We need a six-wheeled robot truck that pupils from about ten up build themselves from beams and then drive from a BBC micro:bit V2. Schools keep asking for one kit that teaches steering, gearing and sensing, and whose pieces go into other builds afterwards. Plan on 10,000 kits a year. Pupils put the truck together and take it apart by hand, with no tools or glue. It has to fit the beams schools already own: 8 mm grid, 4.9 mm round holes with 6.2 x 0.8 mm counterbores, 4.8 mm cross axles. It also has to take the four-wire modular leads (4P4C) on their sensors. For other builds, the controller box should take at least six sensors and three motors.

The built truck goes back in a tray 270 x 140 x 140 mm and should stay under 600 g. It should run at 0.1 to 0.2 m/s, carry 100 g at the back up a 10 degree ramp, turn round on a one-metre mat, and spot a wall anywhere from 5 cm to 2 m ahead. One charge from an ordinary USB-C phone charger should last two 45-minute lessons. Pupils will hold the wheels and poke axles into every hole, so a blocked motor mustn't break anything and nothing may reach the battery.

We're an injection moulder with a small bench for electronics. Our toolroom makes two-plate moulds with straight side slides. We can't mould two materials in one shot, and the bench only has time for short, simple closing-up jobs. Aim for a factory cost of about £40, so that a school pays around £90.

The designer's answer:

**What the truck has to withstand**

I size at the limits: 600 g plus 100 g is 0.7 kg, or 6.9 N. On the ramp, gravity pulls back with 6.9 x sin 10° = 1.2 N. The harder case is a pupil holding the truck while the wheels slip. With a friction coefficient of 1 and all the weight on driven wheels of 18.5 mm radius, that takes 6.87 x 18.5 = 127 N·mm at the axles.

**Design decisions**

1. **Steer the front wheels and drive the rear four.** The alternative is one motor per side and no steering.
   - If the front wheels carry a third of the weight, they resist a skid turn with 2.3 N at 124 mm, or 285 N·mm.
   - The rear wheels can push with only 4.6 N at 43 mm, or 198 N·mm. That truck could turn only with its wheels spinning, whatever the floor, because friction cancels out.
   - So one motor steers and one drives. Both are the same motor, which saves a set of moulds and serves the cost aim.

2. **Put the hub above the steering motor.** The hub is 80 mm long. Only 33 mm is free between the two motors, so set low there it would stretch the 231 mm truck to at least 278 mm, and the tray is 270. On a deck 78 mm up, it leaves the height at 124 mm.

3. **Stand the drive motor between the two rear axles.** They are 56 mm apart.
   - A motor placed on one axle would need a gear train to reach the other.
   - Upright, with a cross axle straight through its output, it carries a bevel pinion at each end.
   - The two bevel gears sit on opposite sides of the centre line, so both axles turn the same way.

4. **Gear the wheels down 12:20.** The motor turns at 125 rpm. Direct drive on 37 mm tyres gives 0.24 m/s, which is too fast. With 12:20 the axles turn at 75 rpm, and 75/60 x π x 37 = 145 mm/s.

5. **Build the motor from a small bought can and moulded gears.**
   - Four spur stages (45:10, 36:10, 38:10, 39:10) give 240:1. Stall torque is 1.9 mN·m x 240 x 0.9⁴, about 0.3 N·m.
   - Slipping all wheels needs 127 x 12/20 = 76 N·mm before bevel losses. The ramp needs 13 N·mm. I estimate 80 N·mm as the continuous rating.
   - Acetal and nylon alternate along the train, so no plastic runs on itself. The three cluster gears turn on 1.5 mm steel pins held in both case halves.
   - A ring magnet on the output and a Hall chip on the motor's board report the angle.

6. **Limit the torque of a blocked motor.**
   - A full stall puts 0.3 x 20/12 = 0.5 N·m into one cross axle. Treated as 1.8 mm ribs (torsion constant about 15 mm⁴), that is 500 x 1.8/15 = 60 MPa of shear, too much for acetal.
   - The motor's bridge therefore holds the current to 0.4 A by itself, about 0.12 N·m. It is a DRV8833, which chops when its sense resistor carries 200 mV, and 0.2 V / 0.5 Ω = 0.4 A. The axle then sees 24 MPa, or 24 x 1.2 = 29 MPa if the bridge trips 20% high. Acetal yields in shear at about 62/√3 = 36 MPa.
   - A limit in the processor's program would be lost when the processor hangs, and the axle would see the full 60 MPa. A resettable fuse takes seconds to trip, too late for the axle, and 0.4 A may never trip it. A motor held that long makes 0.4² x 8 Ω = 1.3 W of heat, or 0.48² x 8 Ω = 1.8 W if the bridge trips 20% high.

7. **Steer through a parallelogram.**
   - The crank and both knuckle arms are 16 mm long, joined by a tie rod made of a 7-hole beam and an L beam.
   - Both wheels turn by the same angle. At 20° of lock, ideal angles would differ by under 3°, so I accept the scrub.
   - Each wheel's axis meets its kingpin, and the kingpin runs in two short beams 16 mm apart.
   - With half the weight in front, dragging both tyres round their kingpins takes about 3.4 N x 18 mm = 61 N·mm, against 120 available.
   - At 20° the tyre clears the bearing beams by 8 − 8 sin 20° − 3.7 = 1.6 mm.

8. **Give most beams one section.** Beams are ABS, 7.4 x 7.8 mm, with pockets cored between the holes; the hanger's two are half as thick. The rails beside the steering motor have holes alternating in two directions, because they take pins from the motor sideways and from the deck vertically. Pins are acetal, with lips that snap into the counterbores.

9. **Make cross holes grip lightly.** Most are 0.02 mm smaller than the axle along a 1 mm waist and free elsewhere; the kingpin's socket grips over 2 mm. I estimate 15 to 35 N to slide it, which a hand can manage. The mould cores must be fitted to 0.01 mm.

10. **Use separate tyres.** Two-material moulding is ruled out, so TPE tyres stretch 2.2% onto ABS rims. The 62 mm front tyres are hollow to save mass.

11. **Supply from a two-cell pouch, 7.4 V and 600 mAh.**
    - One cell would need a converter able to feed four stalled motors in other builds, one on each motor jack, up to 4 x 0.4 = 1.6 A at 7.4 V. With two cells, only the charger steps up, at 0.3 A.
    - Four AA cells are about 14.5 mm thick. The room under the main board is 10.4 mm.
    - The pouch lies between walls, with stops behind the front pin holes so that no axle reaches it.

12. **Put twelve jacks on the hub.** Four motor jacks face forward and four sensor jacks line each side. The micro:bit lies flat on top with its LEDs and buttons up. An ultrasonic sensor is pinned to the hub's front.

The truck also has mudguards, sloping side arms pinned into rigid triangles, and a hanger that swings by hand below the sensor.

**Making**

- Beams, links, rims, cross axles and gears: injection moulded in two-plate moulds. Rails, blocks, knuckles and motor cases add two side slides for the holes across the mould's opening.
- Shared moulds: blue and white beams come from the same tools, and the steering crank is the hanger block in a second place.
- Pins: acetal, with two slides for the bore. At 74 short pins a kit, they need many cavities.
- Tyres: moulded on a floating core and stripped off it.
- Hub: flame-retardant ABS. Four slides form the pin holes in the base's walls. The windows in the covers' walls are open to the rim, so the core forms them.
- Cell guard: polycarbonate film, die cut.
- Boards: FR4; small parts are reflow soldered, parts with leads are soldered afterwards.
- Bought: micro:bit, cell, motor cans with brass pinions, magnets, steel pins, screws, jacks, plugs, sockets, switch, transducers and crystal.

**Assembly at our bench**

1. Take in the boards. Five a kit, with fifteen jacks among them, are too much soldering for our bench, so a board assembler must deliver them soldered and tested, at a price that counts towards the £40.
2. Motor: press in the board with can and jack, then fit output gear, pins, three clusters, lid, two screws and disc.
3. Hub: cell, guard, main board, rear cover, top board, front cover, five screws from below, power button.
4. Sensor: board between mount and clip, two screws.

**Assembly by the pupil**

1. Push the shaft through the drive motor, add the pinions, then pin on four upright beams.
2. Pin the rails to the steering motor, then add front bridge and deck.
3. Join both units with the long side beams. Thread the rear axles through gears and bushes, and fit the wheels.
4. Add knuckles, crank and tie rod, then mudguards and arms from the inside out.
5. Pin on the hub, run its two motor leads under the deck and plug them in. Then pin on the sensor, run its lead to the hub's right side and plug in the micro:bit.

For service, the hub lifts off four pins, and its screws open it to reach the cell.

**Check against the brief**

- Tray, 270 x 140 x 140 mm: met. The truck is 231 x 120 x 124 mm, and 244 long with the hanger swung forward. At full lock a front tyre comes level with the mudguards.
- Under 600 g: estimated at 475 g; weigh the first build.
- 0.1 to 0.2 m/s: 0.145 m/s unloaded; to be tested with the load.
- Ramp with 100 g: torque met, 13 N·mm needed against 80. Grip to be tested. There is no flat load deck, so the load is laid on or pinned to the beams beside the drive motor.
- One-metre mat: geometry gives 0.87 m. To be tested, because the solid rear axles resist turning.
- Wall from 5 cm to 2 m: to be tested.
- Two lessons per charge: 600 mAh over 1.5 h allows 400 mA on average. To be tested.
- USB-C charging: provided; the charger's setting resistors must be checked before release.
- Blocked motor: missed by estimate, because of its heat. The axle's ribs should see 24 MPa, or 29 of the 36 they bear if the bridge trips 20% high, even if the motor's firmware hangs. The cross's sharp inner corners see more, so they must be rounded and worked out. How hot a motor gets when it is held for minutes isn't known, but in still air (about 10 W/m²K over the can's 7.6 cm²) 1.3 W would heat it by 170 K, and ABS softens near 95 °C. The motor board needs a thermal switch on the can, which isn't in the model yet.
- Battery out of reach: walls and stops provided; to be tested with an axle in every hole.
- Six sensors, three motors: jacks met by the hub in other builds, with eight and four. Whether its 3.3 V rail, 0.15 A with the micro:bit on it, feeds six sensors must be added up. On this truck the ultrasonic sensor covers the two middle motor jacks.
- Schools' 4P4C leads: the 7.6 mm plug fits the jacks' 7.8 mm opening; their sensors' wiring and voltage must still be compared with ours.
- Hand assembly and existing beams: 8 mm grid, 4.9 mm holes and 6.2 x 0.8 mm counterbores met; push forces to be tested.
- Existing 4.8 mm axles: missed. Our cross holes are 4.73 mm, so these sit 0.07 mm tight, not 0.02. The cores must be enlarged, and our 4.75 mm axles with them.
- £40: not costed; bought parts, mouldings and moulds have to be priced. One motor design, shared moulds and moulded gears serve it.

Weak spots I accept:
- Three unsprung axles let one lift on an uneven floor.
- Ground clearance is about 6 mm.

To be done next; each point holds up the release:
1. Fit the thermal switch, then block a wheel with the processor halted at full drive, until the motor gets no hotter: 0.4 A may never trip its fuse.
2. Get the assembler's price, and time our bench on closing up a kit's two motors, hub and sensor.
3. Add a stop to the steering, which only software holds to 20°: at about 24° a tyre jams on the cross block under the rails.

design.py (build123d, millimetres) builds the pieces and their assembly, and ends with product, the parts list, where each made piece names the folder of its shop programs. Its other words: bodies: what moves as one, the first standing still; joins: how the copies of a body hold; joints: a tree, each at 0 in the pose drawn; loops: pins that close a linkage; couples: gears, screws, belts and cables; rolls: how it runs on the floor; cables: drawn only; order: each copy with the way it comes from, and how far; show: about six seconds of the product at work; along: threaded on before the wire is fixed; limbs: a latch, tab or flap that bends as part of its piece; yearly: how many are made in a year; spec: the ratings, loads, sizes and flows of such a product; drives: what moves each axis. Part 1 of 3:

FILE: design.py
"""Six-wheeled teaching truck, pinned together from a kit of moulded beams. x runs rearward, y to the truck's right."""
import math
from collections import defaultdict
from functools import cache

from build123d import *


# ---- The building system (Technic-compatible faces: 8 grid, 4.9 pin hole, 4.8 cross axle)
GRID = 8
BEAM_W, BEAM_T, THIN_T = 7.4, 7.8, 3.9
HOLE_D, CBORE_D, CBORE_DEEP, LEAD_IN = 4.9, 6.2, 0.8, 0.1
AXLE_D, AXLE_RIB = 4.75, 1.8  # 4.8 less running play
GRIP, WAIST = 0.02, 1.0  # a cross hole is GRIP smaller along its waist and free elsewhere: 15 to 35 N by hand, 14 MPa in a bush; the cores are fitted to 0.01
RELIEF_AT, RELIEF = 3.8, (1.0, 4.6)  # the slit that frees two jaws beside a bent beam's cross hole
CONTACT_GRIP = 0.04
DRAFT = 0.6
POCKET, POCKET_DEEP = ((-0.3, 0.9), (0.3, 0.9), (1.2, 2.6), (-1.2, 2.6)), 3.2
RAIL_BOSS_D, RAIL_POCKET_W, RAIL_POCKET_DEEP = 6.8, 5.0, 2.0
PIN_D, PIN_BORE, PIN_COLLAR_D, PIN_COLLAR_T, PIN_LIP_D = 4.76, 3.1, 6.0, 1.4, 5.5
PIN_SLIT_W, PIN_SLIT_L, PIN_RIB_D, PIN_RIB_L = 1.4, 6.4, 4.96, 4.4  # four friction ribs take up the play in the hole
BUSH_D, BUSH_WAIST_D, BUSH_SLOT, STUD_D = 7.2, 6.8, (1.0, 3.6), 4.8
BENT_HOLES = [(i, 0) for i in range(6)] + [(-2, -2), (-2, -3)]
BENT_AXLE_HOLES = [(6, 0), (-2, -4)]
L_HOLES = [(i, 0) for i in range(5)] + [(0, 1), (0, 2)]

# ---- Running gear
FRONT_TYRE_D, FRONT_TYRE_W, FRONT_RIM_D, FRONT_RIM_W, FRONT_RIM_BORE = 62, 20, 37, 18, 32.4  # as moulded
REAR_TYRE_D, REAR_TYRE_W, REAR_RIM_D, REAR_RIM_W, REAR_RIM_BORE = 36.5, 22, 30.4, 20, 26.2  # as moulded; 37 on its rim
RIM_BAND, BEAD_W, TYRE_CROWN, TREAD_DEEP = 0.7, 2.6, 3.8, 0.6  # the band between the tyre's beads
TYRE_STRETCH = 0.022  # a tyre's bore is moulded this share smaller than its seat
FRONT_WEB, REAR_WEB = (4.4, 6.2), (8.4, 10.0)  # from the wheel's inner face
FRONT_HUB_L, REAR_HUB_L, REAR_CUP_D = 7, 12, 12
AXLE_Z = REAR_TYRE_D / 2
MIDDLE_AXLE, REAR_AXLE, WHEEL_Y = 15, 22, 32  # grid columns; inner face of every wheel
BEVEL_MODULE, BEVEL_TEETH, PINION_TEETH, BEVEL_BACKLASH = 1, 20, 12, 0.2
BEVEL_BACK, PINION_BACK = 7.95, 11.95  # back faces, from the point where the axes cross
BEVEL_D, PINION_D, BEVEL_PLATE = 21.6, 13.6, 0.85

# ---- Steering
STEER = 10
LOCK = 20  # the motor itself turns without end; the program holds it to this
KINGPIN, STEER_MOTOR, STEER_ARM = (3, 3), 6, 2 * GRID  # column and layer, column; the crank is as long as the arms
KNUCKLE_SLEEVE, KNUCKLE_H, KNUCKLE_ARM_Z = 15.8, 15.5, 3.5  # heights above the wheel's axis, which meets the kingpin's
FRONT_AXLE_Z = AXLE_Z + 3.5 * GRID - KNUCKLE_H  # 0.25 under the tyre's radius: the play that the load takes up in kingpin and sleeve

# ---- Side arms and the sensor's hanger
ARM_TOP, STRUT_FOOT, ARM_HOLES, STRUT_HOLES = (10, 7), (22, 3), 15, 3
LINK_L, LINK_ANGLE, LINK_RIB = 24, 38, 2.8

# ---- Smart motor: the output is its z axis, the tail points along x
MOTOR_NOSE, MOTOR_STEP, MOTOR_TAIL = -12, 42, 59
MOTOR_HALF, MOTOR_TAIL_HALF, MOTOR_WALL, MOTOR_SPLIT = 11.9, 11, 1.2, -4.3
SOCKET_DEEP = 7.0  # a pin's lip hooks behind a socket of this depth
MOTOR_SCREW_X = 26.9
MOTOR_SCREWS = [(MOTOR_SCREW_X, -8.9), (MOTOR_SCREW_X, 8.9)]
MOTOR_NOTCHES, MOTOR_TABS, MOTOR_TAB_H = (26.2, 53), (18, 53), 3
STAGES = [(0.5, 39, 10), (0.4, 38, 10), (0.4, 36, 10), (0.3, 45, 10)]  # module, wheel, pinion, from the output to the motor
WHEEL_Z = [(-0.9, 3.8), (-3.9, -1.4), (-7.4, -5.0), (-9.9, -7.9)]
PINION_TOP = [None, 4.0, -1.2, -4.8]
SHIFT, BACKLASH = 0.4, 0.15  # both times the module
SHAFT_X = [sum(m * (a + b) / 2 for m, a, b in STAGES[:n]) for n in range(5)]
GEAR_PIN_D, GEAR_PIN_L, GEAR_PIN_Z, GEAR_BORE, GEAR_BOSS_D, END_PLAY = 1.5, [None, 18, 14, 10], -11.0, 1.6, 3.3, 0.15
GEAR_PIN_ROOM = 0.6  # over each pin, for ISO 2338's 0.5 on its length; the pins are pressed in until their free ends stand at GEAR_PIN_Z
JOURNAL_D, OUTPUT_D, OUTPUT_SHOULDERS, OUTPUT_END, OUTPUT_FLATS = 7.0, 8.0, (-8.6, 6.4), 15.5, 6.0
DISC_D, DISC_Z, DISC_GRIP = 23, 16, 0.09
MAGNET_D, MAGNET_T, MAGNET_FLAT = 11, 2.5, 3.6  # keyed by a flat, and shut in between the wheel and the case's bush
MAGNET_GRIP = 0.01  # at the foot of its drafted seat only: the ring is brittle
CAN_D, CAN_FLATS, CAN_L = 12, 10, 15  # N20 motor
MOTOR_BOARD_Z, MOTOR_BOARD_T, MOTOR_BOARD_HOLE, MOTOR_BOARD_GRIP = 9.3, 1.0, 4.0, 0.06

# ---- Modular jack and plug, 4P4C (IEC 60603-7 family: plug 7.6 x 6.6)
JACK_W, JACK_H, JACK_L, JACK_PITCH, MOTOR_JACK_PITCH = 10.2, 14.5, 13, 13, 12
PLUG_W, PLUG_H, PLUG_IN, PLUG_OUT, PLUG_Z = 7.6, 6.6, 11, 3, 5.6
JACK_PEGS, PEG_D, PEG_L, PEG_HOLE, JACK_SET_BACK = [(5, -3), (5, 3)], 2.3, 2.0, 2.4, 0.3  # two pegs take the plug's force
LEAD_D = 2.5

# ---- Hub: origin in the middle of its underside
HUB_X, HUB_L, HUB_W, HUB_R, HUB_WALL, HUB_FLOOR, HUB_DRAFT = 44, 80, 64, 4.5, 1.6, 1.5, 1
HUB_SEAM, HUB_DECK, HUB_ROOF, HUB_RIDGE = 13.4, 31, 39.3, 42.3
HUB_SLOPE, HUB_BROW, HUB_JOINT = (-14, -8.5), 3.3, -1.3
HUB_SIDE_HOLES, HUB_GROOVES, GROOVE_W, GROOVE_H, GROOVE_DEEP = (-28, 28), (-15, 0, 15), 3, 10.3, 1.8
HUB_FRONT_HOLES, HUB_REAR_HOLES = (-8, 8), (-16, 16)
HUB_FOOT_HOLES = [(x, y) for x in (-28, -20, 20, 28) for y in (-16, 16)]
HUB_SCREWS = [(x, y) for x in (-33.5, 33.5) for y in (-25.6, 25.6)]
HUB_SCREW_GRIP, HUB_BOSS_D, BOARD_T, MAIN_BOARD_Z, TOP_BOARD_Z = 2.4, 6.1, 1.6, 11.9, 29.9  # a screw's head lies HUB_SCREW_GRIP under its board
PILLAR_AT, PILLAR_HOLE = (-20, 0), 7.2  # the fifth screw clamps the top board between base and front cover
PILOT_FLOOR = 1.1  # what is left of the roof over that screw's pilot hole
BOARD_PEGS, BOARD_PEG_HOLE = [(-27, -26.5), (27, -26.5)], 3.0
COVER_SIDE, HUB_RIM, HUB_LIP_H, HUB_LIP_PLAY = 2.1, 1.0, 1.2, 0.05  # the covers' side walls end in a lip inside the base's rim
MAIN_BOARD, TOP_BOARD = (75.4, 59.4), (-30, 1.5, 57)
HEADERS, HEADER_SIZE, HEADER_PITCH, HEADER_PIN, HEADER_SOCKET_H = [(-17, -10), (-17, 10)], (12.7, 5), 2.54, 0.64, 8.5
BUTTON_AT, BUTTON_W, BUTTON_PROUD, BUTTON_TRAVEL, SWITCH_W, SWITCH_H, SWITCH_STEM_D = (-21, -18), 7.6, 2.6, 1.8, 5.8, 5, 3
STEM_BEAD_D, BUTTON_SNAP = 3.2, 0.06  # the cap's mouth is BUTTON_SNAP smaller than the bead on the switch's stem
LIGHTS = [(-20, 15.2 + 2.8 * n) for n in range(4)]
KEYS, KEY_W, KEY_ROOT, KEY_TIP, KEY_SWITCH_H, KEY_GAP = [(30, -18.5), (30, 18.5)], 6, 4.5, 22, 5, 0.4  # they run the motors while no controller is fitted
CELL, CELL_GUARD_T, CELL_LOOP_R = (30, 54, 7.4), 0.5, 5.75
BAY_WALL, BAY_PLAY, BAY_WIRE_GAP, STOP_BEHIND = 1.2, 0.4, 19.7, 8.6  # the cell's bay, and the stops behind the front pin holes
CELL_SOCKET, CELL_SOCKET_AT = (7.6, 7.9, 4.8), (22.5, -4)  # JST PH, 3 ways, pitch 2
USB, USB_X, USB_TONGUE = (6.8, 8.9, 3.2), 39.7, (38.6, 11.4)  # USB-C receptacle GCT USB4125, mouth 8.4 x 2.6, on a tongue of the board
CONTROLLER, CONTROLLER_X, CONTROLLER_Z = (42, 51.6), -4, 36.7  # micro:bit edge connector: 1.6 board, 1.27 pitch
EDGE_SOCKET = (-7.5, 1.5, 57, 8.8)

# ---- Ultrasonic sensor: origin midway between the transducers, on the board's front
SONAR_X, SONAR_Z = -5.5, AXLE_Z + 94.5
SONAR_HEAD, SONAR_NECK, SONAR_FOOT, SONAR_FOOT_Y = (50, 22), 16, (23.4, 17), -25.7
TRANSDUCER_D, TRANSDUCER_L, TRANSDUCER_PITCH = 16, 12, 26
SONAR_JACK_Y, SONAR_SCREWS, CLIP_T, CRYSTAL_Y = -31.5, [(-8.5, -21.5), (8.5, -21.5)], 4.4, 3.5

UP = (Align.CENTER, Align.CENTER, Align.MIN)
SLOPE = math.tan(math.radians(DRAFT))


# ================================================================ Features that the pieces share
def turned(*outline):
    """A solid of revolution about z from (radius, z) corners."""
    with BuildPart() as solid:
        with BuildSketch(Plane.XZ):
            Polygon(*outline, align=None)
        revolve()
    return solid.part


def post(d, start, end, draft=DRAFT):
    """A drafted round boss or core pin along z, d across at its free end."""
    root = d / 2 + abs(end - start) * math.tan(math.radians(draft))
    return turned((0, start), (root, start), (d / 2, end), (0, end))


@cache
def pin_hole(thick=BEAM_T):
    """The counterbored pin hole through a beam, about z."""
    r, face = HOLE_D / 2, thick / 2
    floor = face - CBORE_DEEP
    half = [(r + floor * SLOPE, floor - LEAD_IN), (r + floor * SLOPE + LEAD_IN, floor), (CBORE_D / 2 - 0.02, floor), (CBORE_D / 2, face)]
    return turned((0, -face), *[(a, -z) for a, z in half[::-1]], (r, 0), *half, (0, face))


@cache
def socket_hole():
    """A pin hole in a case, from the grid face at z = 0 down into the room behind its socket."""
    r, floor = HOLE_D / 2, -0.1 - CBORE_DEEP
    return turned((0, -SOCKET_DEEP - 0.3), (r, -SOCKET_DEEP - 0.3), (r + 0.07, floor - LEAD_IN), (r + 0.07 + LEAD_IN, floor), (CBORE_D / 2 - 0.02, floor), (CBORE_D / 2, 0.2), (0, 0.2))


def funnel(d, face, way, size=0.3):
    """The lead-in of a hole that starts at z = face and runs up (way 1) or down (-1)."""
    return turned((0, face), (d / 2 + size, face), (d / 2 - 0.1, face + way * (size + 0.1)), (0, face + way * (size + 0.1)))


def cross(tips, rib):
    with BuildSketch() as section:
        Rectangle(tips + 1, rib)
        Rectangle(rib, tips + 1)
        Circle(tips / 2, mode=Mode.INTERSECT)
    return section.sketch


def cross_seat(wider=0):
    """The section of a cross hole at its waist, or so much wider."""
    return cross(AXLE_D - GRIP + wider, AXLE_RIB - GRIP + wider)


@cache
def axle_hole(low=-BEAM_T / 2, high=BEAM_T / 2, waist=0):
    """The cross hole along z: drafted from both faces to the waist that grips, with a lead-in."""
    with BuildPart() as hole:
        for face in (low, high):
            way, deep = math.copysign(1, waist - face), max(abs(waist - face) - WAIST / 2, 0.55)
            mouth = Plane(origin=(0, 0, face), x_dir=(1, 0, 0), z_dir=(0, 0, way))
            extrude(mouth * cross_seat(2 * deep * SLOPE), amount=deep, taper=DRAFT)
            add(turned((0, face), (2.0, face), (1.1, face + way * 0.5), (0, face + way * 0.5)))
        extrude(Plane.XY.offset(low) * cross_seat(), amount=high - low)
    return hole.part


def cells(holes):
    return [(GRID * a, GRID * b) for a, b in holes]


def flat_beam(corners, holes, pockets, axle_holes=(), slot=None, thick=BEAM_T, reliefs=()):
    """A beam through its corners, parted in the middle, with a cored pocket between its holes on alternate sides."""
    with BuildPart() as beam:
        with BuildSketch():
            for a, b in zip(cells(corners), cells(corners)[1:]):
                SlotCenterPoint((Vector(a) + Vector(b)) / 2, b, BEAM_W)
        extrude(amount=thick / 2, taper=DRAFT)
        if pockets:
            with BuildSketch(Plane.XY.offset(thick / 2)):
                with Locations(*[Location((GRID * a, GRID * b), turn) for a, b, turn in pockets]):
                    Polygon(*POCKET, align=None)
            extrude(amount=-POCKET_DEEP, taper=1, mode=Mode.SUBTRACT)
        if slot:
            for width, deep in ((CBORE_D, CBORE_DEEP), (HOLE_D + 0.1, thick / 2)):
                with BuildSketch(Plane.XY.offset(thick / 2)):
                    SlotCenterPoint(*slot, width)
                extrude(amount=-deep, taper=DRAFT, mode=Mode.SUBTRACT)
        if reliefs:
            with BuildSketch(Plane.XY.offset(thick / 2)):
                with Locations(*[Location(hole, turn) for hole, turn in zip(cells(axle_holes), reliefs)]):
                    Rectangle(RELIEF_AT, AXLE_RIB - 0.4, align=(Align.MIN, Align.CENTER))
                    with Locations((RELIEF_AT, 0)):
                        Rectangle(*RELIEF)
            extrude(amount=-thick / 2, taper=DRAFT, mode=Mode.SUBTRACT)
        mirror(about=Plane.XY)
        with Locations(*cells(holes)):
            add(pin_hole(thick), mode=Mode.SUBTRACT)
        if axle_holes:
            with Locations(*cells(axle_holes)):
                add(axle_hole(-thick / 2, thick / 2), mode=Mode.SUBTRACT)
    return beam.part


def row(count):
    return [(i, 0) for i in range(count)]


def straight_beam(count):
    return flat_beam([(0, 0), (count - 1, 0)], row(count), [(i + 0.5, 0, 180 * i) for i in range(count - 1)])


def rail_holes(kinds):
    """Cutters for holes that alternate between z and y; "o" is a pin hole, "+" a cross hole."""
    return [Pos(GRID * i, 0, 0) * Rot(90 * (i % 2), 0, 0) * (pin_hole() if kind == "o" else axle_hole()) for i, kind in enumerate(kinds)]


def rail(kinds):
    """A square beam whose holes alternate in direction, cored on both sides of each crosswise boss."""
    last, half = GRID * (len(kinds) - 1), BEAM_T / 2
    with BuildPart() as beam:
        with BuildSketch():
            SlotCenterPoint((last / 2, 0), (last, 0), BEAM_T)
            if len(kinds) % 2 == 0:
                with Locations((last, 0)):
                    Rectangle(BEAM_T + 1, BEAM_T)
        extrude(amount=half, taper=DRAFT)
        for i in range(1, len(kinds) - 1, 2):
            with BuildPart(mode=Mode.SUBTRACT):
                with BuildSketch(Plane.XY.offset(half)):
                    with Locations((GRID * i, 0)):
                        Rectangle(GRID + 2, RAIL_POCKET_W)
                    with Locations((GRID * (i - 1), 0), (GRID * (i + 1), 0)):
                        Circle(half, mode=Mode.SUBTRACT)
                extrude(amount=-RAIL_POCKET_DEEP)
                with Locations((GRID * i, 0, 0)):
                    Cylinder(RAIL_BOSS_D / 2, BEAM_T, rotation=(90, 0, 0), mode=Mode.SUBTRACT)
        if len(kinds) % 2 == 0:
            with BuildSketch(Plane.XZ):
                with Locations((last + half, 0)):
                    Rectangle(BEAM_T, 2 * BEAM_T)
                with Locations((last, 0)):
                    Circle(half, mode=Mode.SUBTRACT)
            extrude(amount=BEAM_T, both=True, mode=Mode.SUBTRACT)
        mirror(about=Plane.XY)
        add(rail_holes(kinds), mode=Mode.SUBTRACT)
    return beam.part


# ================================================================ Beams
def make_beam_3():
    return straight_beam(3)


def make_beam_5():
    return straight_beam(5)


def make_beam_7():
    return straight_beam(7)


def make_beam_9():
    return straight_beam(9)


def make_beam_11():
    return straight_beam(11)


def make_beam_13():
    return straight_beam(13)


def make_beam_15():
    return straight_beam(15)


def make_l_beam():
    pockets = [(i + 0.5, 0, 180 * i) for i in range(4)] + [(0, 0.5, 90), (0, 1.5, 270)]
    return flat_beam([(4, 0), (0, 0), (0, 2)], L_HOLES, pockets)


def make_bent_beam():
    pockets = [(i + 0.5, 0, 180 * (i + 1)) for i in range(5)] + [(-2, -2.5, 90), (-0.354, -0.354, 225), (-1.646, -1.646, 225)]
    slot_end = -GRID * math.cos(math.radians(45))
    return flat_beam([(6, 0), (0, 0), (-2, -2), (-2, -4)], BENT_HOLES, pockets, BENT_AXLE_HOLES, ((-GRID, -GRID), (slot_end, slot_end)), reliefs=(180, 90))


def make_thin_beam():
    return flat_beam([(0, 0), (3, 0)], [(1, 0), (2, 0)], [], [(0, 0), (3, 0)], thick=THIN_T)


def make_rail_11():
    return rail("o" * 11)


def make_rail_15():
    return rail("o" * 15)


def make_cross_block():
    return rail("o+oo")


def make_hanger_block():
    return rail("+++")


def make_link():
    with BuildPart() as link:
        with BuildSketch():
            with Locations((0, 0), (LINK_L, 0)):
                Circle(BEAM_W / 2)
        extrude(amount=BEAM_T / 2, taper=DRAFT)
        mirror(about=Plane.XY)
        extrude(Plane.YZ * cross(BUSH_D - 0.2, LINK_RIB), amount=LINK_L)
        add([axle_hole(), Pos(LINK_L, 0) * pin_hole()], mode=Mode.SUBTRACT)
    return link.part


def knuckle_bore():
    """The plain bearing of the wheel's axle, along y."""
    r, end = HOLE_D / 2, KNUCKLE_SLEEVE / 2
    return Rot(90, 0, 0) * turned((0, -end), (r + 0.3, -end), (r, 0.3 - end), (r, end - 0.3), (r + 0.3, end), (0, end))


def knuckle_arm_holes():
    return [Pos(-GRID, 0, KNUCKLE_ARM_Z) * pin_hole(), Pos(-STEER_ARM, 0, KNUCKLE_ARM_Z) * axle_hole()]


def make_knuckle():
    """A sleeve for the wheel's axle, a barrel over its middle for the kingpin, and an arm ahead. It fits either side."""
    with BuildPart() as knuckle:
        Cylinder(BEAM_T / 2, KNUCKLE_SLEEVE, rotation=(90, 0, 0))
        add(post(BEAM_W, 0, KNUCKLE_H))
        for face in (KNUCKLE_ARM_Z - BEAM_T / 2, KNUCKLE_ARM_Z + BEAM_T / 2):
            with BuildSketch():
                SlotCenterPoint((-STEER_ARM / 2 - 1, 0), (-STEER_ARM, 0), BEAM_W)
            extrude(amount=face, taper=DRAFT)
        # the kingpin's socket grips at its floor
        grip = 2 * WAIST
        extrude(Plane.XY.offset(KNUCKLE_ARM_Z) * cross_seat(), amount=grip, mode=Mode.SUBTRACT)
        deep = KNUCKLE_H - KNUCKLE_ARM_Z - grip
        extrude(Plane.XY.offset(KNUCKLE_H) * cross_seat(2 * deep * SLOPE), amount=-deep, taper=DRAFT, mode=Mode.SUBTRACT)
        add([funnel(3.2, KNUCKLE_H, -1, 0.4), knuckle_bore(), *knuckle_arm_holes()], mode=Mode.SUBTRACT)
    return knuckle.part


# ================================================================ Pins, axles and bushes
def pin(beams):
    """A hollow pin along x with its collar at the origin: one beam lies behind the collar, the others ahead of it."""
    r, lip, collar = PIN_D / 2, PIN_LIP_D / 2, PIN_COLLAR_T / 2
    back, front = -(GRID - 0.2), GRID * (beams - 1) - 0.2
    nose = [(0, r - 0.05), (0.42, lip), (0.5, lip), (0.86, r)]  # ramped both ways: about 15 N in and 18 N out
    with BuildPart() as body:
        with BuildSketch():
            Polygon((back, PIN_BORE / 2), *[(back + x, y) for x, y in nose], (-collar, r), (-collar, PIN_COLLAR_D / 2), (collar, PIN_COLLAR_D / 2), (collar, r),
                    *[(front - x, y) for x, y in nose[::-1]], (front, PIN_BORE / 2), (0, PIN_BORE / 2 - 0.16), align=None)
        revolve(axis=Axis.X)
        # the lips stand out only where the two halves can give way
        with BuildSketch(Plane.YZ.offset(1), Plane.YZ.offset(-1 - 2 * GRID)):
            Rectangle(GRID, GRID)
            SlotOverall(PIN_LIP_D + 0.04, PIN_D + 0.04, mode=Mode.SUBTRACT)
        extrude(amount=2 * GRID, mode=Mode.SUBTRACT)
        with BuildSketch(*[Plane.YZ.offset(GRID * (n - 0.5) - PIN_RIB_L / 2) for n in range(beams)]):
            with PolarLocations(PIN_RIB_D / 2 - 0.4, 4, 45):
                Circle(0.4)
        extrude(amount=PIN_RIB_L)
        with BuildSketch():
            with Locations((back, 0), (front, 0)):
                SlotOverall(2 * PIN_SLIT_L, PIN_SLIT_W)
        extrude(amount=GRID, both=True, mode=Mode.SUBTRACT)
    return body.part


def make_pin():
    return pin(2)


def make_long_pin():
    return pin(3)


def axle(length):
    """A cross axle along x, length in grid units."""
    end, r = GRID * length / 2 - 0.1, AXLE_D / 2
    with BuildPart() as shaft:
        extrude(Plane.YZ * cross(AXLE_D, AXLE_RIB), amount=end, both=True)
        with BuildSketch():
            for way in (-1, 1):
                Polygon((way * end, r - 0.6), (way * end, r + 0.2), (way * (end - 0.8), r + 0.2), align=None)
        revolve(axis=Axis.X, mode=Mode.SUBTRACT)
    return shaft.part


def make_axle_2():
    return axle(2)


def make_axle_3():
    return axle(3)


def make_axle_5():
    return axle(5)


def make_axle_7():
    return axle(7)


def make_axle_9():
    return axle(9)


def make_axle_12():
    return axle(12)


def bush(length, flange):
    end, r, waist = length / 2, BUSH_D / 2, BUSH_WAIST_D / 2
    with BuildPart() as ring:
        add(turned((0, -end), (r - 0.15, -end), (r, 0.15 - end), (r, flange - end), (waist, flange + 0.4 - end), (waist, end - flange - 0.4), (r, end - flange), (r, end - 0.15), (r - 0.15, end), (0, end)))
        add(axle_hole(-end, end), mode=Mode.SUBTRACT)
    return ring.part


def make_half_bush():
    return bush(THIN_T, 1.1)


def bush_slots():
    with BuildPart() as slots:
        with BuildSketch(Plane.XZ.offset(BUSH_D / 2), Plane.XZ.offset(-BUSH_D / 2)):
            Rectangle(*BUSH_SLOT)
        extrude(amount=(BUSH_D - AXLE_D) / 2 + 0.1, both=True)
    return slots.part


def make_bush():
    """Slotted in its waist; one flange is notched to sit between four studs."""
    flange = 1.4
    with BuildPart() as ring:
        add(bush(BEAM_T, flange))
        with BuildSketch(Plane.XY.offset(-BEAM_T / 2)):
            with GridLocations(GRID, GRID, 2, 2):
                Circle(STUD_D / 2 + 0.1)
        extrude(amount=flange + 0.4, mode=Mode.SUBTRACT)
        add(bush_slots(), mode=Mode.SUBTRACT)
    return ring.part


# ================================================================ Gears
def half_tooth(radius, pitch_radius, thickness):
    """Half the angle that a 20 degree involute tooth takes up at a radius; radial below the base circle."""
    base, involute = pitch_radius * math.cos(math.radians(20)), lambda a: math.tan(a) - a
    return thickness / (2 * pitch_radius) + involute(math.radians(20)) - involute(math.acos(min(base / radius, 1)))


def spur(module, teeth, shift):
    """A spur gear's section. A wheel has a tooth on its x axis, a pinion (positive shift) a gap."""
    r = module * teeth / 2
    root, tip = r + module * (shift - 1.25), r + module * (shift + 0.95)
    thickness = module * (math.pi / 2 + 2 * shift * math.tan(math.radians(20)) - BACKLASH / 2)
    start, pitch = max(root, r * math.cos(math.radians(20))), 2 * math.pi / teeth
    radii = [start + (tip - start) * f for f in (0, 0.1, 0.3, 0.6, 1)]
    point = lambda radius, angle: (radius * math.cos(angle), radius * math.sin(angle))
    foot = half_tooth(start, r, thickness)
    flanks = [[point(q, side * half_tooth(q, r, thickness)) for q in radii] for side in (-1, 1)]
    with BuildLine() as tooth:
        for side, flank in zip((-1, 1), flanks):
            Spline(*flank)
            if start > root:
                Line(point(root, side * foot), flank[0])
        ThreePointArc(flanks[0][-1], point(tip, 0), flanks[1][-1])
        ThreePointArc(point(root, foot), point(root, pitch / 2), point(root, pitch - foot))
    with BuildSketch() as section:
        make_face([edge.rotate(Axis.Z, 360 / teeth * (n + 0.5 * (shift > 0))) for n in range(teeth) for edge in tooth.edges()])
    return section.sketch


def bevel(teeth, mate, back, outside_d, phase):
    """A straight bevel gear whose cone apex is the origin and whose teeth stand on a plate at z = back."""
    cone, length = math.atan(teeth / mate), BEVEL_MODULE * math.hypot(teeth, mate) / 2
    r = BEVEL_MODULE * teeth / 2 / math.cos(cone)
    thickness, toe = BEVEL_MODULE * math.pi / 2 - BEVEL_BACKLASH / 2, 0.72

    def point(height, side, size):
        turn = side * half_tooth(r + height, r, thickness) / math.cos(cone)
        radius = length * math.sin(cone) + height * math.cos(cone)
        return Vector(radius * math.cos(turn), radius * math.sin(turn), length * math.cos(cone) - height * math.sin(cone)) * size

    def outline(size):
        base, top = r * (math.cos(math.radians(20)) - 1), 0.9 * BEVEL_MODULE
        left, right = [[point(h, side, size) for h in (-1.7 * BEVEL_MODULE, *[base + (top - base) * f for f in (0, 0.15, 0.4, 0.7, 1)])] for side in (-1, 1)]
        return Wire([Edge.make_line(*left[:2]), Edge.make_spline(left[1:]), Edge.make_line(left[-1], right[-1]),
                     Edge.make_spline(right[:0:-1]), Edge.make_line(right[1], right[0]), Edge.make_line(right[0], left[0])])

    root, tip = point(-1.25 * BEVEL_MODULE, 0, 1), point(1.3 * BEVEL_MODULE, 0, 1)
    plate, edge = back - BEVEL_PLATE, outside_d / 2
    heel = min(plate / root.Z, edge / root.X)
    with BuildPart() as gear:
        with PolarLocations(0, teeth, 360 / teeth * phase):
            add(Solid.make_loft([outline(toe - 0.08), outline(1.5)], ruled=True))
        add(turned((root.X * toe - 0.5, root.Z * toe), (root.X * toe, root.Z * toe), (tip.X * toe, tip.Z * toe), (edge - 0.2, tip.Z * toe), (edge - 0.1, back - 0.3), (root.X * toe - 0.5, back - 0.3)), mode=Mode.INTERSECT)
        add(turned((0, root.Z * toe - 0.05), (root.X * toe - 0.05, root.Z * toe - 0.05), (root.X * heel - 0.12, root.Z * heel), (root.X * heel - 0.12, plate + 0.1), (0, plate + 0.1)))
        add(turned((0, plate), (edge, plate), (edge, back), (0, back)))
        add(post(BUSH_D - 0.4, plate, back - THIN_T))
        add(axle_hole(min(back - THIN_T, root.Z * toe - 0.05), back, plate), mode=Mode.SUBTRACT)
    return gear.part


def make_bevel_gear():
    return bevel(BEVEL_TEETH, PINION_TEETH, BEVEL_BACK, BEVEL_D, 0)


def make_bevel_pinion():
    return bevel(PINION_TEETH, BEVEL_TEETH, PINION_BACK, PINION_D, 0.5)


# ================================================================ Wheels: z runs outward from the inner face
def barrel(d, bore, low, high, web):
    """A rim's barrel with the band that the tyre's beads close behind, and its web."""
    r, middle, inner = d / 2, sum(web) / 2, bore / 2
    band = (low + BEAD_W - 0.8, high - BEAD_W + 0.8)
    return turned((0, web[0]), (inner - 0.7, web[0]), (inner - 0.5, low + 3.5), (inner - 0.1, low + 3), (inner, low), (r - 0.3, low), (r, low + 0.3), (r, band[0]), (r + RIM_BAND - 0.1, band[0]), (r + RIM_BAND, middle),
                  (r + RIM_BAND - 0.15, band[1]), (r, band[1]), (r, high - 0.3), (r - 0.3, high), (inner, high), (inner - 0.1, high - 3), (inner - 0.5, high - 3.5), (inner - 0.7, web[1]), (0, web[1]))


def make_front_rim():
    middle = sum(FRONT_WEB) / 2
    with BuildPart() as rim:
        add(barrel(FRONT_RIM_D, FRONT_RIM_BORE, 0.8, FRONT_RIM_W + 1, FRONT_WEB))
        add(post(BUSH_D + 0.8, middle, 0))
        add(post(BUSH_D + 0.8, middle, FRONT_HUB_L))
        with PolarLocations(GRID, 6, 20):
            add(post(HOLE_D + 3.7, middle, middle - BEAM_T / 2))
            add(post(HOLE_D + 3.7, middle, middle + BEAM_T / 2))
        with Locations((0, 0, middle)):
            with PolarLocations(GRID, 6, 20):
                add(pin_hole(), mode=Mode.SUBTRACT)
        add(axle_hole(0, FRONT_HUB_L, middle), mode=Mode.SUBTRACT)
    return rim.part


def make_rear_rim():
    middle, cup_top = sum(REAR_WEB) / 2, REAR_HUB_L + GRID / 2
    with BuildPart() as rim:
        add(barrel(REAR_RIM_D, REAR_RIM_BORE, 1, REAR_RIM_W + 1, REAR_WEB))
        with BuildSketch(Plane.XY.offset(REAR_WEB[0])):  # six pairs of spokes on the inner side
            with PolarLocations(8.4, 6):
                with Locations((0, -1.3), (0, 1.3)):
                    Rectangle(11, 1.2)
        extrude(amount=1.5 - REAR_WEB[0], taper=DRAFT)
        add(post(BUSH_D + 1.4, middle, 0))
        add(post(REAR_CUP_D, middle, cup_top))
        with PolarLocations(REAR_CUP_D / 2 + 0.5, 1, 270):
            add(post(2.6, middle, cup_top))
        add(post(BUSH_D + 0.3, cup_top, REAR_HUB_L), mode=Mode.SUBTRACT)
        with Locations((0, 0, cup_top)):
            with PolarLocations(4.9, 10):
                Hole(0.4, 0.4)
        with BuildSketch(Plane.XY.offset(middle)):
            with PolarLocations(9.4, 6, 30):
                Circle(1.5)
        extrude(amount=2, both=True, mode=Mode.SUBTRACT)
        add(axle_hole(0, REAR_HUB_L, middle), mode=Mode.SUBTRACT)
    return rim.part


def tyre(d, width, rim_d, shoulder, room, blocks):
    """A tyre with two grooves round it and a row of blocks on each shoulder; room is its inner radius between the beads."""
    r, seat = d / 2, rim_d / 2 * (1 - TYRE_STRETCH)
    with BuildPart() as rubber:
        with BuildSketch(Plane.XZ) as section:
            Polygon((seat, 0.8), (seat + 1, 0), (r, 0), (r, width), (seat + 1, width), (seat, width - 0.8), align=None)
            fillet(section.vertices().group_by(Axis.X)[-1], shoulder)
            with Locations(((room + seat - 5) / 2, width / 2)):
                RectangleRounded(room - seat + 5, width - 2 * BEAD_W, max(shoulder - 1.7, 0.1), mode=Mode.SUBTRACT)
            with Locations((r, width / 2 - 2.6), (r, width / 2 + 2.6)):
                Rectangle(2 * TREAD_DEEP, 1.2, mode=Mode.SUBTRACT)
        revolve()
        for face, way, start in ((0, 1, 0), (width, -1, 180 / blocks)):
            with BuildSketch(Plane.XY.offset(face)):
                with PolarLocations(r, blocks, start):
                    Rectangle(2 * TREAD_DEEP + 0.2, 1.2)
            extrude(amount=way * (width / 2 - 4.2), mode=Mode.SUBTRACT)
    return rubber.part


def make_front_tyre():
    return tyre(FRONT_TYRE_D, FRONT_TYRE_W, FRONT_RIM_D, 3, FRONT_TYRE_D / 2 - TYRE_CROWN, 40)


def make_rear_tyre():
    return tyre(REAR_TYRE_D, REAR_TYRE_W, REAR_RIM_D, 1.8, REAR_RIM_D / 2 + RIM_BAND - 0.3, 36)


# ================================================================ Smart motor
def motor_half(way, inset=0):
    """The outside (or, inset, the room) of the case (way 1) or the lid (-1)."""
    head, tail = MOTOR_HALF - inset, MOTOR_TAIL_HALF - inset
    side = [(MOTOR_NOSE + inset, head), (MOTOR_STEP, head), (MOTOR_STEP + 2, tail), (MOTOR_TAIL - inset, tail)]
    with BuildPart() as half:
        with BuildSketch(Plane.XY.offset(MOTOR_SPLIT)) as plan:
            Polygon(*[(x, -y) for x, y in side], *side[::-1], align=None)
            fillet(plan.vertices().group_by(Axis.X)[-1], 2.2 - inset)
            if not inset:
                fillet(plan.vertices().group_by(Axis.X)[0], 0.7)
        extrude(amount=way * head - MOTOR_SPLIT, taper=DRAFT)
        if not inset:
            chamfer(half.faces().sort_by(Axis.Z)[-1 if way > 0 else 0].edges(), 0.3)
    return half.part


def motor_socket_holes(way):
    return [Pos(x, side * 1.5 * GRID, way * GRID) * Rot(-90 * side, 0, 0) * socket_hole() for side in (-1, 1) for x in (-GRID, GRID)]


def motor_sockets(way):
    """Four blocks in the corners of the head, with the gears between them."""
    with BuildPart() as blocks:
        with BuildSketch(Plane.XY.offset(way * (MOTOR_HALF - 0.6))):
            with GridLocations(2 * GRID, 3 * GRID - 2 * SOCKET_DEEP + 6.4, 2, 2):
                Rectangle(7, 6.4)
        extrude(amount=-way * (MOTOR_HALF - 0.6 - 4.4), taper=DRAFT)
    return blocks.part


def motor_windows(way):
    """The jack's window, and in the case the four notches that the halves are prised apart by."""
    top = MOTOR_BOARD_Z - MOTOR_BOARD_T + 0.1 if way > 0 else MOTOR_BOARD_Z - MOTOR_BOARD_T - JACK_H - 0.1
    with BuildPart() as windows:
        with BuildSketch(Plane.XY.offset(MOTOR_SPLIT)):
            with Locations((MOTOR_TAIL, 0)):
                Rectangle(4, JACK_W + 0.45)
        extrude(amount=top - MOTOR_SPLIT, taper=DRAFT)
        if way > 0:
            with BuildSketch(Plane.XY.offset(MOTOR_SPLIT)):
                for x, y, deep in zip(MOTOR_NOTCHES, (MOTOR_HALF, MOTOR_TAIL_HALF), (0.6, MOTOR_WALL + 0.1)):
                    with Locations((x, -y), (x, y)):
                        Rectangle(4, 2 * deep)
            extrude(amount=2.4, taper=DRAFT)
    return windows.part


def crush_ribs(roof):
    """Four ramped ribs on a boss. The board is pressed onto two such bosses, which fixes its Hall chip against the output."""
    r, face = (MOTOR_BOARD_HOLE + MOTOR_BOARD_GRIP) / 2, MOTOR_BOARD_Z - MOTOR_BOARD_T
    with BuildPart() as ribs:
        add(turned((0, face - 1.2), (r - 0.5, face - 1.2), (r, face), (r, roof), (0, roof)))
        extrude(Plane.XY.offset(roof) * cross(2 * MOTOR_BOARD_HOLE, 1.0), amount=face - 1.2 - roof, taper=DRAFT, mode=Mode.INTERSECT)
    return ribs.part


def make_motor_case():
    roof = MOTOR_HALF - 0.6
    with BuildPart() as case:
        add(motor_half(1))
        add(motor_half(1, MOTOR_WALL), mode=Mode.SUBTRACT)
        add(motor_sockets(1))
        add(post(JOURNAL_D + 2.4, roof, OUTPUT_SHOULDERS[1] + END_PLAY))
        with Locations((SHAFT_X[1], 0), (SHAFT_X[3], 0)):
            add(crush_ribs(roof))
        for n in (1, 2, 3):
            with Locations((SHAFT_X[n], 0)):
                add(post(GEAR_BOSS_D, roof, PINION_TOP[n] + END_PLAY))
                add(post(GEAR_PIN_D - 0.02, PINION_TOP[n] + END_PLAY, GEAR_PIN_Z + GEAR_PIN_L[n] + GEAR_PIN_ROOM, 0), mode=Mode.SUBTRACT)
                add(funnel(GEAR_PIN_D, PINION_TOP[n] + END_PLAY, 1, 0.2), mode=Mode.SUBTRACT)
        with Locations(*MOTOR_SCREWS):
            add(post(4.3, roof, MOTOR_SPLIT))
            add([post(1.3, MOTOR_SPLIT, MOTOR_SPLIT + 6.5, 0.5), funnel(1.4, MOTOR_SPLIT, 1)], mode=Mode.SUBTRACT)
        with Locations(*[(x, y, 0) for x in (17, SHAFT_X[4] - 3, 55) for y in (-8, 8)]):  # the board's feet
            add(post(1.6, roof, MOTOR_BOARD_Z))
        add([post(JOURNAL_D + 0.1, OUTPUT_SHOULDERS[1], MOTOR_HALF), funnel(JOURNAL_D + 0.1, OUTPUT_SHOULDERS[1] + END_PLAY, 1, 0.2)], mode=Mode.SUBTRACT)
        add(motor_socket_holes(1), mode=Mode.SUBTRACT)
        add(motor_windows(1), mode=Mode.SUBTRACT)
    return case.part


def lid_post(x, y, length, thick):
    """A blade along x that rises from the lid's floor into the case, with a lead-in on the side toward +y."""
    floor = 0.6 - MOTOR_HALF
    with BuildPart() as blade:
        with BuildSketch(Plane.XY.offset(floor)):
            with Locations((x, y)):
                Rectangle(length, thick, align=(Align.CENTER, Align.MAX))
        extrude(amount=MOTOR_SPLIT + MOTOR_TAB_H - floor, taper=DRAFT)
        chamfer(blade.faces().sort_by(Axis.Z)[-1].edges().sort_by(Axis.Y)[-1], 0.6)
    return blade.part


def make_motor_lid():
    floor, can_face, top = 0.6 - MOTOR_HALF, MOTOR_BOARD_Z - MOTOR_BOARD_T - CAN_L, MOTOR_SPLIT + MOTOR_TAB_H
    with BuildPart() as lid:
        add(motor_half(-1))
        add(motor_half(-1, MOTOR_WALL), mode=Mode.SUBTRACT)
        add(motor_sockets(-1))
        add(post(JOURNAL_D + 2.4, floor, OUTPUT_SHOULDERS[0] - END_PLAY))
        for n in (1, 2, 3):
            with Locations((SHAFT_X[n], 0)):
                add(post(GEAR_BOSS_D, floor, WHEEL_Z[n][0] - END_PLAY))
                add([post(GEAR_PIN_D + 0.05, WHEEL_Z[n][0] - END_PLAY, GEAR_PIN_Z, 0), funnel(GEAR_PIN_D, WHEEL_Z[n][0] - END_PLAY, -1)], mode=Mode.SUBTRACT)
        with Locations(*MOTOR_SCREWS):
            add(post(4.7, floor, MOTOR_SPLIT))
        # four tabs pilot the lid in the case
        for x, half in zip(MOTOR_TABS, (MOTOR_HALF, MOTOR_TAIL_HALF)):
            with Locations((x, 0)):
                with PolarLocations(0, 2):
                    add(lid_post(0, half - MOTOR_WALL, 6, 1.3))
            with BuildSketch(Plane.XY.offset(floor)):
                with Locations((x, MOTOR_WALL - half), (x, half - MOTOR_WALL)):
                    Rectangle(6, 0.8)
            extrude(amount=MOTOR_SPLIT - floor, taper=DRAFT)
        with BuildSketch(Plane.XY.offset(floor)):  # the cradle that holds the can
            with Locations((SHAFT_X[4] + 0.3, 0)):
                with GridLocations(0, CAN_D + 0.8, 1, 2):
                    Rectangle(6, 3.2)
        extrude(amount=top - floor, taper=DRAFT)
        with Locations((SHAFT_X[4], 0)):
            add([post(CAN_D + 0.06, top, can_face - 0.05), funnel(CAN_D + 0.1, top, -1, 0.8)], mode=Mode.SUBTRACT)
        # a rib between can and jack takes the pinion's thrust and the plug's push
        add(Pos(SHAFT_X[4], 0) * Rot(0, 0, 90) * lid_post(0, 0.02 - CAN_FLATS / 2, 4, 1.3))
        Cylinder(JOURNAL_D / 2 + 0.1, 3 * MOTOR_HALF, mode=Mode.SUBTRACT)
        add(funnel(JOURNAL_D + 0.1, OUTPUT_SHOULDERS[0] - END_PLAY, -1, 0.2), mode=Mode.SUBTRACT)
        with Locations(*MOTOR_SCREWS):
            add(lid_screw_hole(), mode=Mode.SUBTRACT)
        add(motor_socket_holes(-1), mode=Mode.SUBTRACT)
        add(motor_windows(-1), mode=Mode.SUBTRACT)
    return lid.part


def lid_screw_hole():
    seat = 1.6 - MOTOR_HALF
    return turned((0, -MOTOR_HALF), (1.75, -MOTOR_HALF), (1.72, seat), (1.0, seat), (0.93, MOTOR_SPLIT), (0, MOTOR_SPLIT))


def flats(wider):
    """The section of the output's end, which the disc is pressed on."""
    with BuildSketch() as section:
        Circle((JOURNAL_D + wider) / 2 - 0.08)
        Rectangle(OUTPUT_FLATS + wider, JOURNAL_D + 1, rotation=45, mode=Mode.INTERSECT)
    return section.sketch


def bead(d, z):
    """A ramped ring, d across at height z, that keeps a pressed piece from walking off."""
    return turned((d / 2 - 0.3, z - 0.7), (d / 2, z - 0.1), (d / 2, z + 0.1), (d / 2 - 0.3, z + 0.7))


def output_bead(wider):
    with BuildPart() as lands:
        add(bead(JOURNAL_D + wider, OUTPUT_END - 1.1))
        Box(OUTPUT_FLATS - 0.4 + wider, 2 * JOURNAL_D, 4 * OUTPUT_END, rotation=(0, 0, 45), mode=Mode.INTERSECT)
    return lands.part


def magnet_flat(low):
    with BuildPart() as flat:
        with PolarLocations(MAGNET_FLAT, 1, 45):
            with Locations((0, 0, low)):
                Box(2, OUTPUT_D, MAGNET_T + 0.5, align=(Align.MIN, Align.CENTER, Align.MIN))
    return flat.part


def make_output_gear():
    (module, teeth, _), (low, high), r, j = STAGES[0], WHEEL_Z[0], OUTPUT_D / 2, JOURNAL_D / 2
    (back, front), seat = OUTPUT_SHOULDERS, r + MAGNET_GRIP / 2
    with BuildPart() as output:
        add(turned((0, -MOTOR_HALF), (j - 0.3, -MOTOR_HALF), (j, 0.3 - MOTOR_HALF), (j, back), (r - 0.08, back), (r + 0.04, high), (seat, high), (seat - (front - high) * SLOPE, front), (j, front), (j - 0.06, MOTOR_HALF), (0, MOTOR_HALF)))
        extrude(Plane.XY.offset(low) * spur(module, teeth, -SHIFT), amount=high - low)
        add(magnet_flat(high), mode=Mode.SUBTRACT)
        add(turned((r + 0.05, low), (r + 0.1, high - 1.9), (7.2, high - 1.9), (7.3, low)), mode=Mode.SUBTRACT)
        extrude(Plane.XY.offset(MOTOR_HALF) * flats(0), amount=OUTPUT_END - MOTOR_HALF, taper=DRAFT)
        chamfer(output.faces().sort_by(Axis.Z)[-1].edges(), 0.2)
        add(output_bead(0))
        add(axle_hole(-MOTOR_HALF, OUTPUT_END, high), mode=Mode.SUBTRACT)
    return output.part


def make_output_disc():
    half, floor = BEAM_T / 2, OUTPUT_END - DISC_Z
    with BuildPart() as disc:
        add(post(DISC_D - 0.1, 0, half))
        mirror(about=Plane.XY)
        for way in (-1, 1):  # cored between the pin holes
            with PolarLocations(7.9, 4, 45):
                add(post(3.6, way * half, way * 0.8), mode=Mode.SUBTRACT)
        with PolarLocations(GRID, 4):
            add(pin_hole(), mode=Mode.SUBTRACT)
        extrude(Plane.XY.offset(-half) * flats(-DISC_GRIP), amount=half + floor, taper=DRAFT, mode=Mode.SUBTRACT)
        add(Pos(0, 0, -DISC_Z) * output_bead(0.04), mode=Mode.SUBTRACT)
        add(axle_hole(floor, half, 0), mode=Mode.SUBTRACT)
    return disc.part


def cluster(n):
    """The wheel of stage n with the pinion of the stage before it."""
    (low, high), top = WHEEL_Z[n], PINION_TOP[n]
    with BuildPart() as gear:
        extrude(Plane.XY.offset(low) * spur(STAGES[n][0], STAGES[n][1], -SHIFT), amount=high - low)
        extrude(Plane.XY.offset(high) * spur(STAGES[n - 1][0], STAGES[n - 1][2], SHIFT), amount=top - high)
        Cylinder(GEAR_BORE / 2, 3 * MOTOR_HALF, mode=Mode.SUBTRACT)
    return gear.part


def make_slow_cluster():
    return cluster(1)


def make_middle_cluster():
    return cluster(2)


def make_fast_cluster():
    return cluster(3)


def make_motor_board():
    head, tail, tongue = MOTOR_HALF - MOTOR_WALL - 0.4, MOTOR_TAIL_HALF - MOTOR_WALL - 0.4, 3.9
    near, far = MOTOR_SCREW_X - 2.8, MOTOR_SCREW_X + 2.8
    side = [(5.2, tongue), (12.2, tongue), (12.2, head), (near, head), (near, 6.2), (far, 6.2), (far, head), (MOTOR_STEP - 1, head), (MOTOR_STEP + 1, tail), (MOTOR_TAIL - MOTOR_WALL - 0.5, tail)]
    with BuildPart() as board:
        with BuildSketch() as outline:
            Polygon(*[(x, -y) for x, y in side], *side[::-1], align=None)
            fillet(outline.vertices(), 0.8)
            with Locations(*[(x, 0) for x in SHAFT_X[1:4]]):
                Circle(MOTOR_BOARD_HOLE / 2, mode=Mode.SUBTRACT)
            with Locations(*[(MOTOR_TAIL - JACK_SET_BACK - x, y) for x, y in JACK_PEGS]):
                Circle(PEG_HOLE / 2, mode=Mode.SUBTRACT)
        extrude(amount=MOTOR_BOARD_T)
    return board.part


def make_can():
    """N20 motor without its shaft; the brush end stands on the board."""
    back = MOTOR_BOARD_Z - MOTOR_BOARD_T
    with BuildPart() as can:
        with BuildSketch(Plane.XY.offset(back)):
            Circle(CAN_D / 2)
            Rectangle(CAN_FLATS, CAN_D + 1, mode=Mode.INTERSECT)
        extrude(amount=-CAN_L)
        add(post(4, back - CAN_L, back - CAN_L - 0.6, 0))
        add(post(1.06, back - CAN_L - 0.6, back - 1, 0), mode=Mode.SUBTRACT)
    return can.part


def make_rotor():
    """The N20's shaft with the brass pinion that it is sold with."""
    (module, _, teeth), (low, high) = STAGES[3], WHEEL_Z[3]
    with BuildPart() as rotor:
        add(post(1, MOTOR_BOARD_Z - MOTOR_BOARD_T - 1.1, low - 0.4, 0))
        extrude(Plane.XY.offset(low - 0.2) * spur(module, teeth, SHIFT), amount=high - low + 0.6)
    return rotor.part


def make_magnet():
    with BuildPart() as ring:
        Cylinder(MAGNET_D / 2, MAGNET_T, align=UP)
        add(post(OUTPUT_D, 0, MAGNET_T, 0) - magnet_flat(0), mode=Mode.SUBTRACT)
    return ring.part


# ================================================================ Hub
def hub_block(inset, end):
    """The hub's plan, drafted from the seam up or down to end."""
    with BuildPart() as block:
        with BuildSketch(Plane.XY.offset(HUB_SEAM)):
            RectangleRounded(HUB_L - 2 * inset, HUB_W - 2 * inset, HUB_R - inset)
        extrude(amount=end - HUB_SEAM, taper=HUB_DRAFT)
    return block.part


def hub_faces(side, front, rear):
    """Places on the hub's four walls, at its underside, with x pointing into the hub."""
    return ([Pos(x, way * HUB_W / 2) * Rot(0, 0, -90 * way) for way in (-1, 1) for x in side]
            + [Pos(-HUB_L / 2, y) for y in front] + [Pos(HUB_L / 2, y) * Rot(0, 0, 180) for y in rear])


HUB_SOCKETS = hub_faces(HUB_SIDE_HOLES, HUB_FRONT_HOLES, HUB_REAR_HOLES)
HUB_JACKS = [Pos(0, 0, MAIN_BOARD_Z + BOARD_T) * face * Pos(JACK_SET_BACK, 0) for face in hub_faces([JACK_PITCH * (n - 1.5) for n in range(4)], [MOTOR_JACK_PITCH * (n - 1.5) for n in range(4)], [])]


def hub_socket_holes():
    return [face * Pos(0, 0, GRID / 2) * Rot(0, -90, 0) * socket_hole() for face in HUB_SOCKETS]


def screw_well(board):
    seat = board - HUB_SCREW_GRIP
    return turned((0, -0.2), (2.05 + seat * SLOPE, -0.2), (2.05, seat - 0.3), (1.95, seat), (1.15, seat), (1.12, board), (0, board))


def hub_foot_cores():
    """The pin holes and screw wells that open on the underside."""
    return ([Pos(x, y) * Rot(180, 0, 0) * socket_hole() for x, y in HUB_FOOT_HOLES]
            + [Pos(x, y) * screw_well(MAIN_BOARD_Z) for x, y in HUB_SCREWS] + [Pos(*PILLAR_AT) * screw_well(TOP_BOARD_Z)])


def cell_bay():
    """A wall on each side of the cell, and a braced stop behind each front pin hole, so that no axle can reach the pouch."""
    wall, span, stop = CELL[0] / 2 + BAY_PLAY, HUB_W / 2 - 2.5, STOP_BEHIND - HUB_L / 2
    with BuildPart() as bay:
        with BuildSketch(Plane.XY.offset(1)):
            with Locations((-wall, 0)):
                Rectangle(BAY_WALL, 2 * span, align=(Align.MAX, Align.CENTER))
            with Locations((wall, -span)):
                Rectangle(BAY_WALL, span + BAY_WIRE_GAP, align=(Align.MIN, Align.MIN))
            with Locations(PILLAR_AT):
                Rectangle(-wall - PILLAR_AT[0], HUB_BOSS_D, align=(Align.MIN, Align.CENTER))
            with Locations(*[(stop, y) for y in HUB_FRONT_HOLES]):
                Rectangle(BAY_WALL, CBORE_D, align=(Align.MIN, Align.CENTER))
                Rectangle(-wall - stop, BAY_WALL, align=(Align.MIN, Align.CENTER))
        extrude(amount=HUB_FLOOR + CELL[2] - 1, taper=DRAFT)
    return bay.part


def hub_grooves():
    with BuildPart() as grooves:
        with BuildSketch():
            with Locations(*hub_faces(HUB_GROOVES, [0], [0])):
                Rectangle(2 * GROOVE_DEEP, GROOVE_W + 0.2)
        extrude(amount=GROOVE_H, taper=HUB_DRAFT)
    return grooves.part


def tongue_room():
    """The pocket in the rear wall of base and cover for the board's tongue."""
    with BuildPart() as room:
        with Locations((USB_TONGUE[0] + 0.4, 0, MAIN_BOARD_Z - 0.1)):
            Box(2, USB_TONGUE[1] + 1, BOARD_T + 0.3, align=(Align.MAX, Align.CENTER, Align.MIN))
    return room.part

def make_hub_base():
    with BuildPart() as arch:
        with BuildSketch(Plane.YZ):
            with BuildLine():
                Polyline((-BEAM_W / 2, GRID / 2 + 0.3), (-BEAM_W / 2 - 0.1, 0), (BEAM_W / 2 + 0.1, 0), (BEAM_W / 2, GRID / 2 + 0.3))
                ThreePointArc((BEAM_W / 2, GRID / 2 + 0.3), (0, GRID), (-BEAM_W / 2, GRID / 2 + 0.3))
            make_face()
        extrude(amount=1)
        split(bisect_by=Plane(origin=(0.65, 0, 0), z_dir=(-1, 0, -SLOPE)))
    with BuildPart() as base:
        add(hub_block(0, 0))
        fillet(base.faces().sort_by(Axis.Z)[0].edges(), 0.6)
        add([hub_block(HUB_WALL, HUB_FLOOR), hub_block(HUB_RIM, HUB_SEAM - HUB_LIP_H - 0.1), tongue_room()], mode=Mode.SUBTRACT)
        add(cell_bay())
        with BuildSketch(Plane.XY.offset(1)):  # sockets behind the pin holes in the walls
            with Locations(*[face * Pos(4.05, 0) for face in HUB_SOCKETS]):
                Rectangle(2 * (SOCKET_DEEP - 4.05), BEAM_W)
        extrude(amount=GRID - 1.2, taper=DRAFT)
        with BuildSketch(Plane.XY.offset(1)):  # ribs behind the grooves carry the board's edge
            with Locations(*[face * Pos(2.1, 0) for face in hub_faces(HUB_GROOVES, [0], [0])]):
                Rectangle(2.2, GROOVE_W + 2.8)
        extrude(amount=MAIN_BOARD_Z - 1, taper=DRAFT)
        with BuildSketch(Plane.XY.offset(1)):
            with GridLocations(48, 32, 2, 2):
                SlotCenterToCenter(GRID, BEAM_W)
        extrude(amount=SOCKET_DEEP - 1, taper=DRAFT)
        with Locations(*HUB_SCREWS):
            add(post(HUB_BOSS_D, 1, MAIN_BOARD_Z))
        with Locations(PILLAR_AT):
            add(post(HUB_BOSS_D, 1, TOP_BOARD_Z))
        with Locations(*BOARD_PEGS):
            r, top = BOARD_PEG_HOLE / 2 - 0.06, MAIN_BOARD_Z + BOARD_T
            add(turned((0, GRID - 1), (r + 0.07, GRID - 1), (r, top), (r - 0.6, top + 1.2), (0, top + 1.2)))
        add(hub_grooves(), mode=Mode.SUBTRACT)
        add([face * arch.part for face in HUB_SOCKETS], mode=Mode.SUBTRACT)
        add(hub_socket_holes() + hub_foot_cores(), mode=Mode.SUBTRACT)
    return base.part


def cover_lip(way):
    """The lip under the rim of the front (way -1) or the rear cover (1); the two part in a jack's window."""
    with BuildPart() as lip:
        add(hub_block(HUB_RIM + HUB_LIP_PLAY, HUB_SEAM - HUB_LIP_H))
        chamfer(lip.faces().sort_by(Axis.Z)[0].edges(), 0.3)
        with BuildSketch(Plane.XY.offset(HUB_SEAM)):
            RectangleRounded(HUB_L - 2 * COVER_SIDE, HUB_W - 2 * COVER_SIDE, HUB_R - COVER_SIDE)
        extrude(amount=-HUB_LIP_H, mode=Mode.SUBTRACT)
        split(bisect_by=Plane(origin=(-JACK_PITCH / 2, 0, 0), z_dir=(way, 0, 0)))
    return lip.part


def jack_windows():
    with BuildPart() as windows:
        with BuildSketch(Plane.XY.offset(HUB_SEAM - HUB_LIP_H)):
            with Locations(*[Pos(0, 0, -jack.position.Z) * jack * Pos(0.6, 0) for jack in HUB_JACKS]):
                Rectangle(3.6, JACK_W + 0.45)
        extrude(amount=HUB_LIP_H + JACK_H + 0.2, taper=DRAFT)
    return windows.part


def cab(inset):
    """The front cover's outside, or, inset, its room: a roof that rises to a ridge over the controller's socket."""
    (foot, crest), lean = HUB_SLOPE, inset / 4
    with BuildPart() as body:
        add(hub_block(inset / HUB_WALL * COVER_SIDE, HUB_RIDGE + 1))
        with BuildSketch(Plane.XZ):
            Polygon((-HUB_L, HUB_SEAM), (HUB_BROW - inset + 0.3, HUB_SEAM), (HUB_BROW - inset - 0.1, HUB_RIDGE - inset), (crest + lean, HUB_RIDGE - inset), (foot + lean, HUB_ROOF - inset), (-HUB_L, HUB_ROOF - inset), align=None)
        extrude(amount=HUB_W, both=True, mode=Mode.INTERSECT)
        if not inset:
            fillet([e for e in body.edges() if e.bounding_box().min.Z > HUB_ROOF - 0.1 or e.center().X > 0 and e.center().Z > HUB_SEAM + 1], 1.2)
    return body.part


def deck_side(gap):
    """The rear cover's side view, run across the hub."""
    with BuildPart() as block:
        with BuildSketch(Plane.XZ) as side:
            Polygon((HUB_JOINT - gap - 0.2, HUB_SEAM), (HUB_L, HUB_SEAM), (HUB_L, HUB_DECK + gap), (HUB_JOINT - gap, HUB_DECK + gap), align=None)
            fillet(side.vertices().group_by(Axis.Y)[-1].sort_by(Axis.X)[0], 2.2 + gap)
        extrude(amount=HUB_W / 2 + 1, both=True)
    return block.part


def controller_window():
    with BuildPart() as window:
        with BuildSketch(Plane.XY.offset(HUB_SEAM)):
            with Locations((HUB_BROW, 0)):
                Rectangle(6, CONTROLLER[1] + 1.4)
        extrude(amount=CONTROLLER_Z + BOARD_T + 0.4 - HUB_SEAM, taper=DRAFT)
    return window.part


def screw_pilot(face, deep):
    return post(1.5, face, face + deep, 0.55)


def cover_boss(top, board=MAIN_BOARD_Z, deep=9):
    face = board + BOARD_T
    with BuildPart() as boss:
        add(post(4.0, top, face, 0.55))
        add([screw_pilot(face, deep), funnel(1.7, face, 1)], mode=Mode.SUBTRACT)
    return boss.part
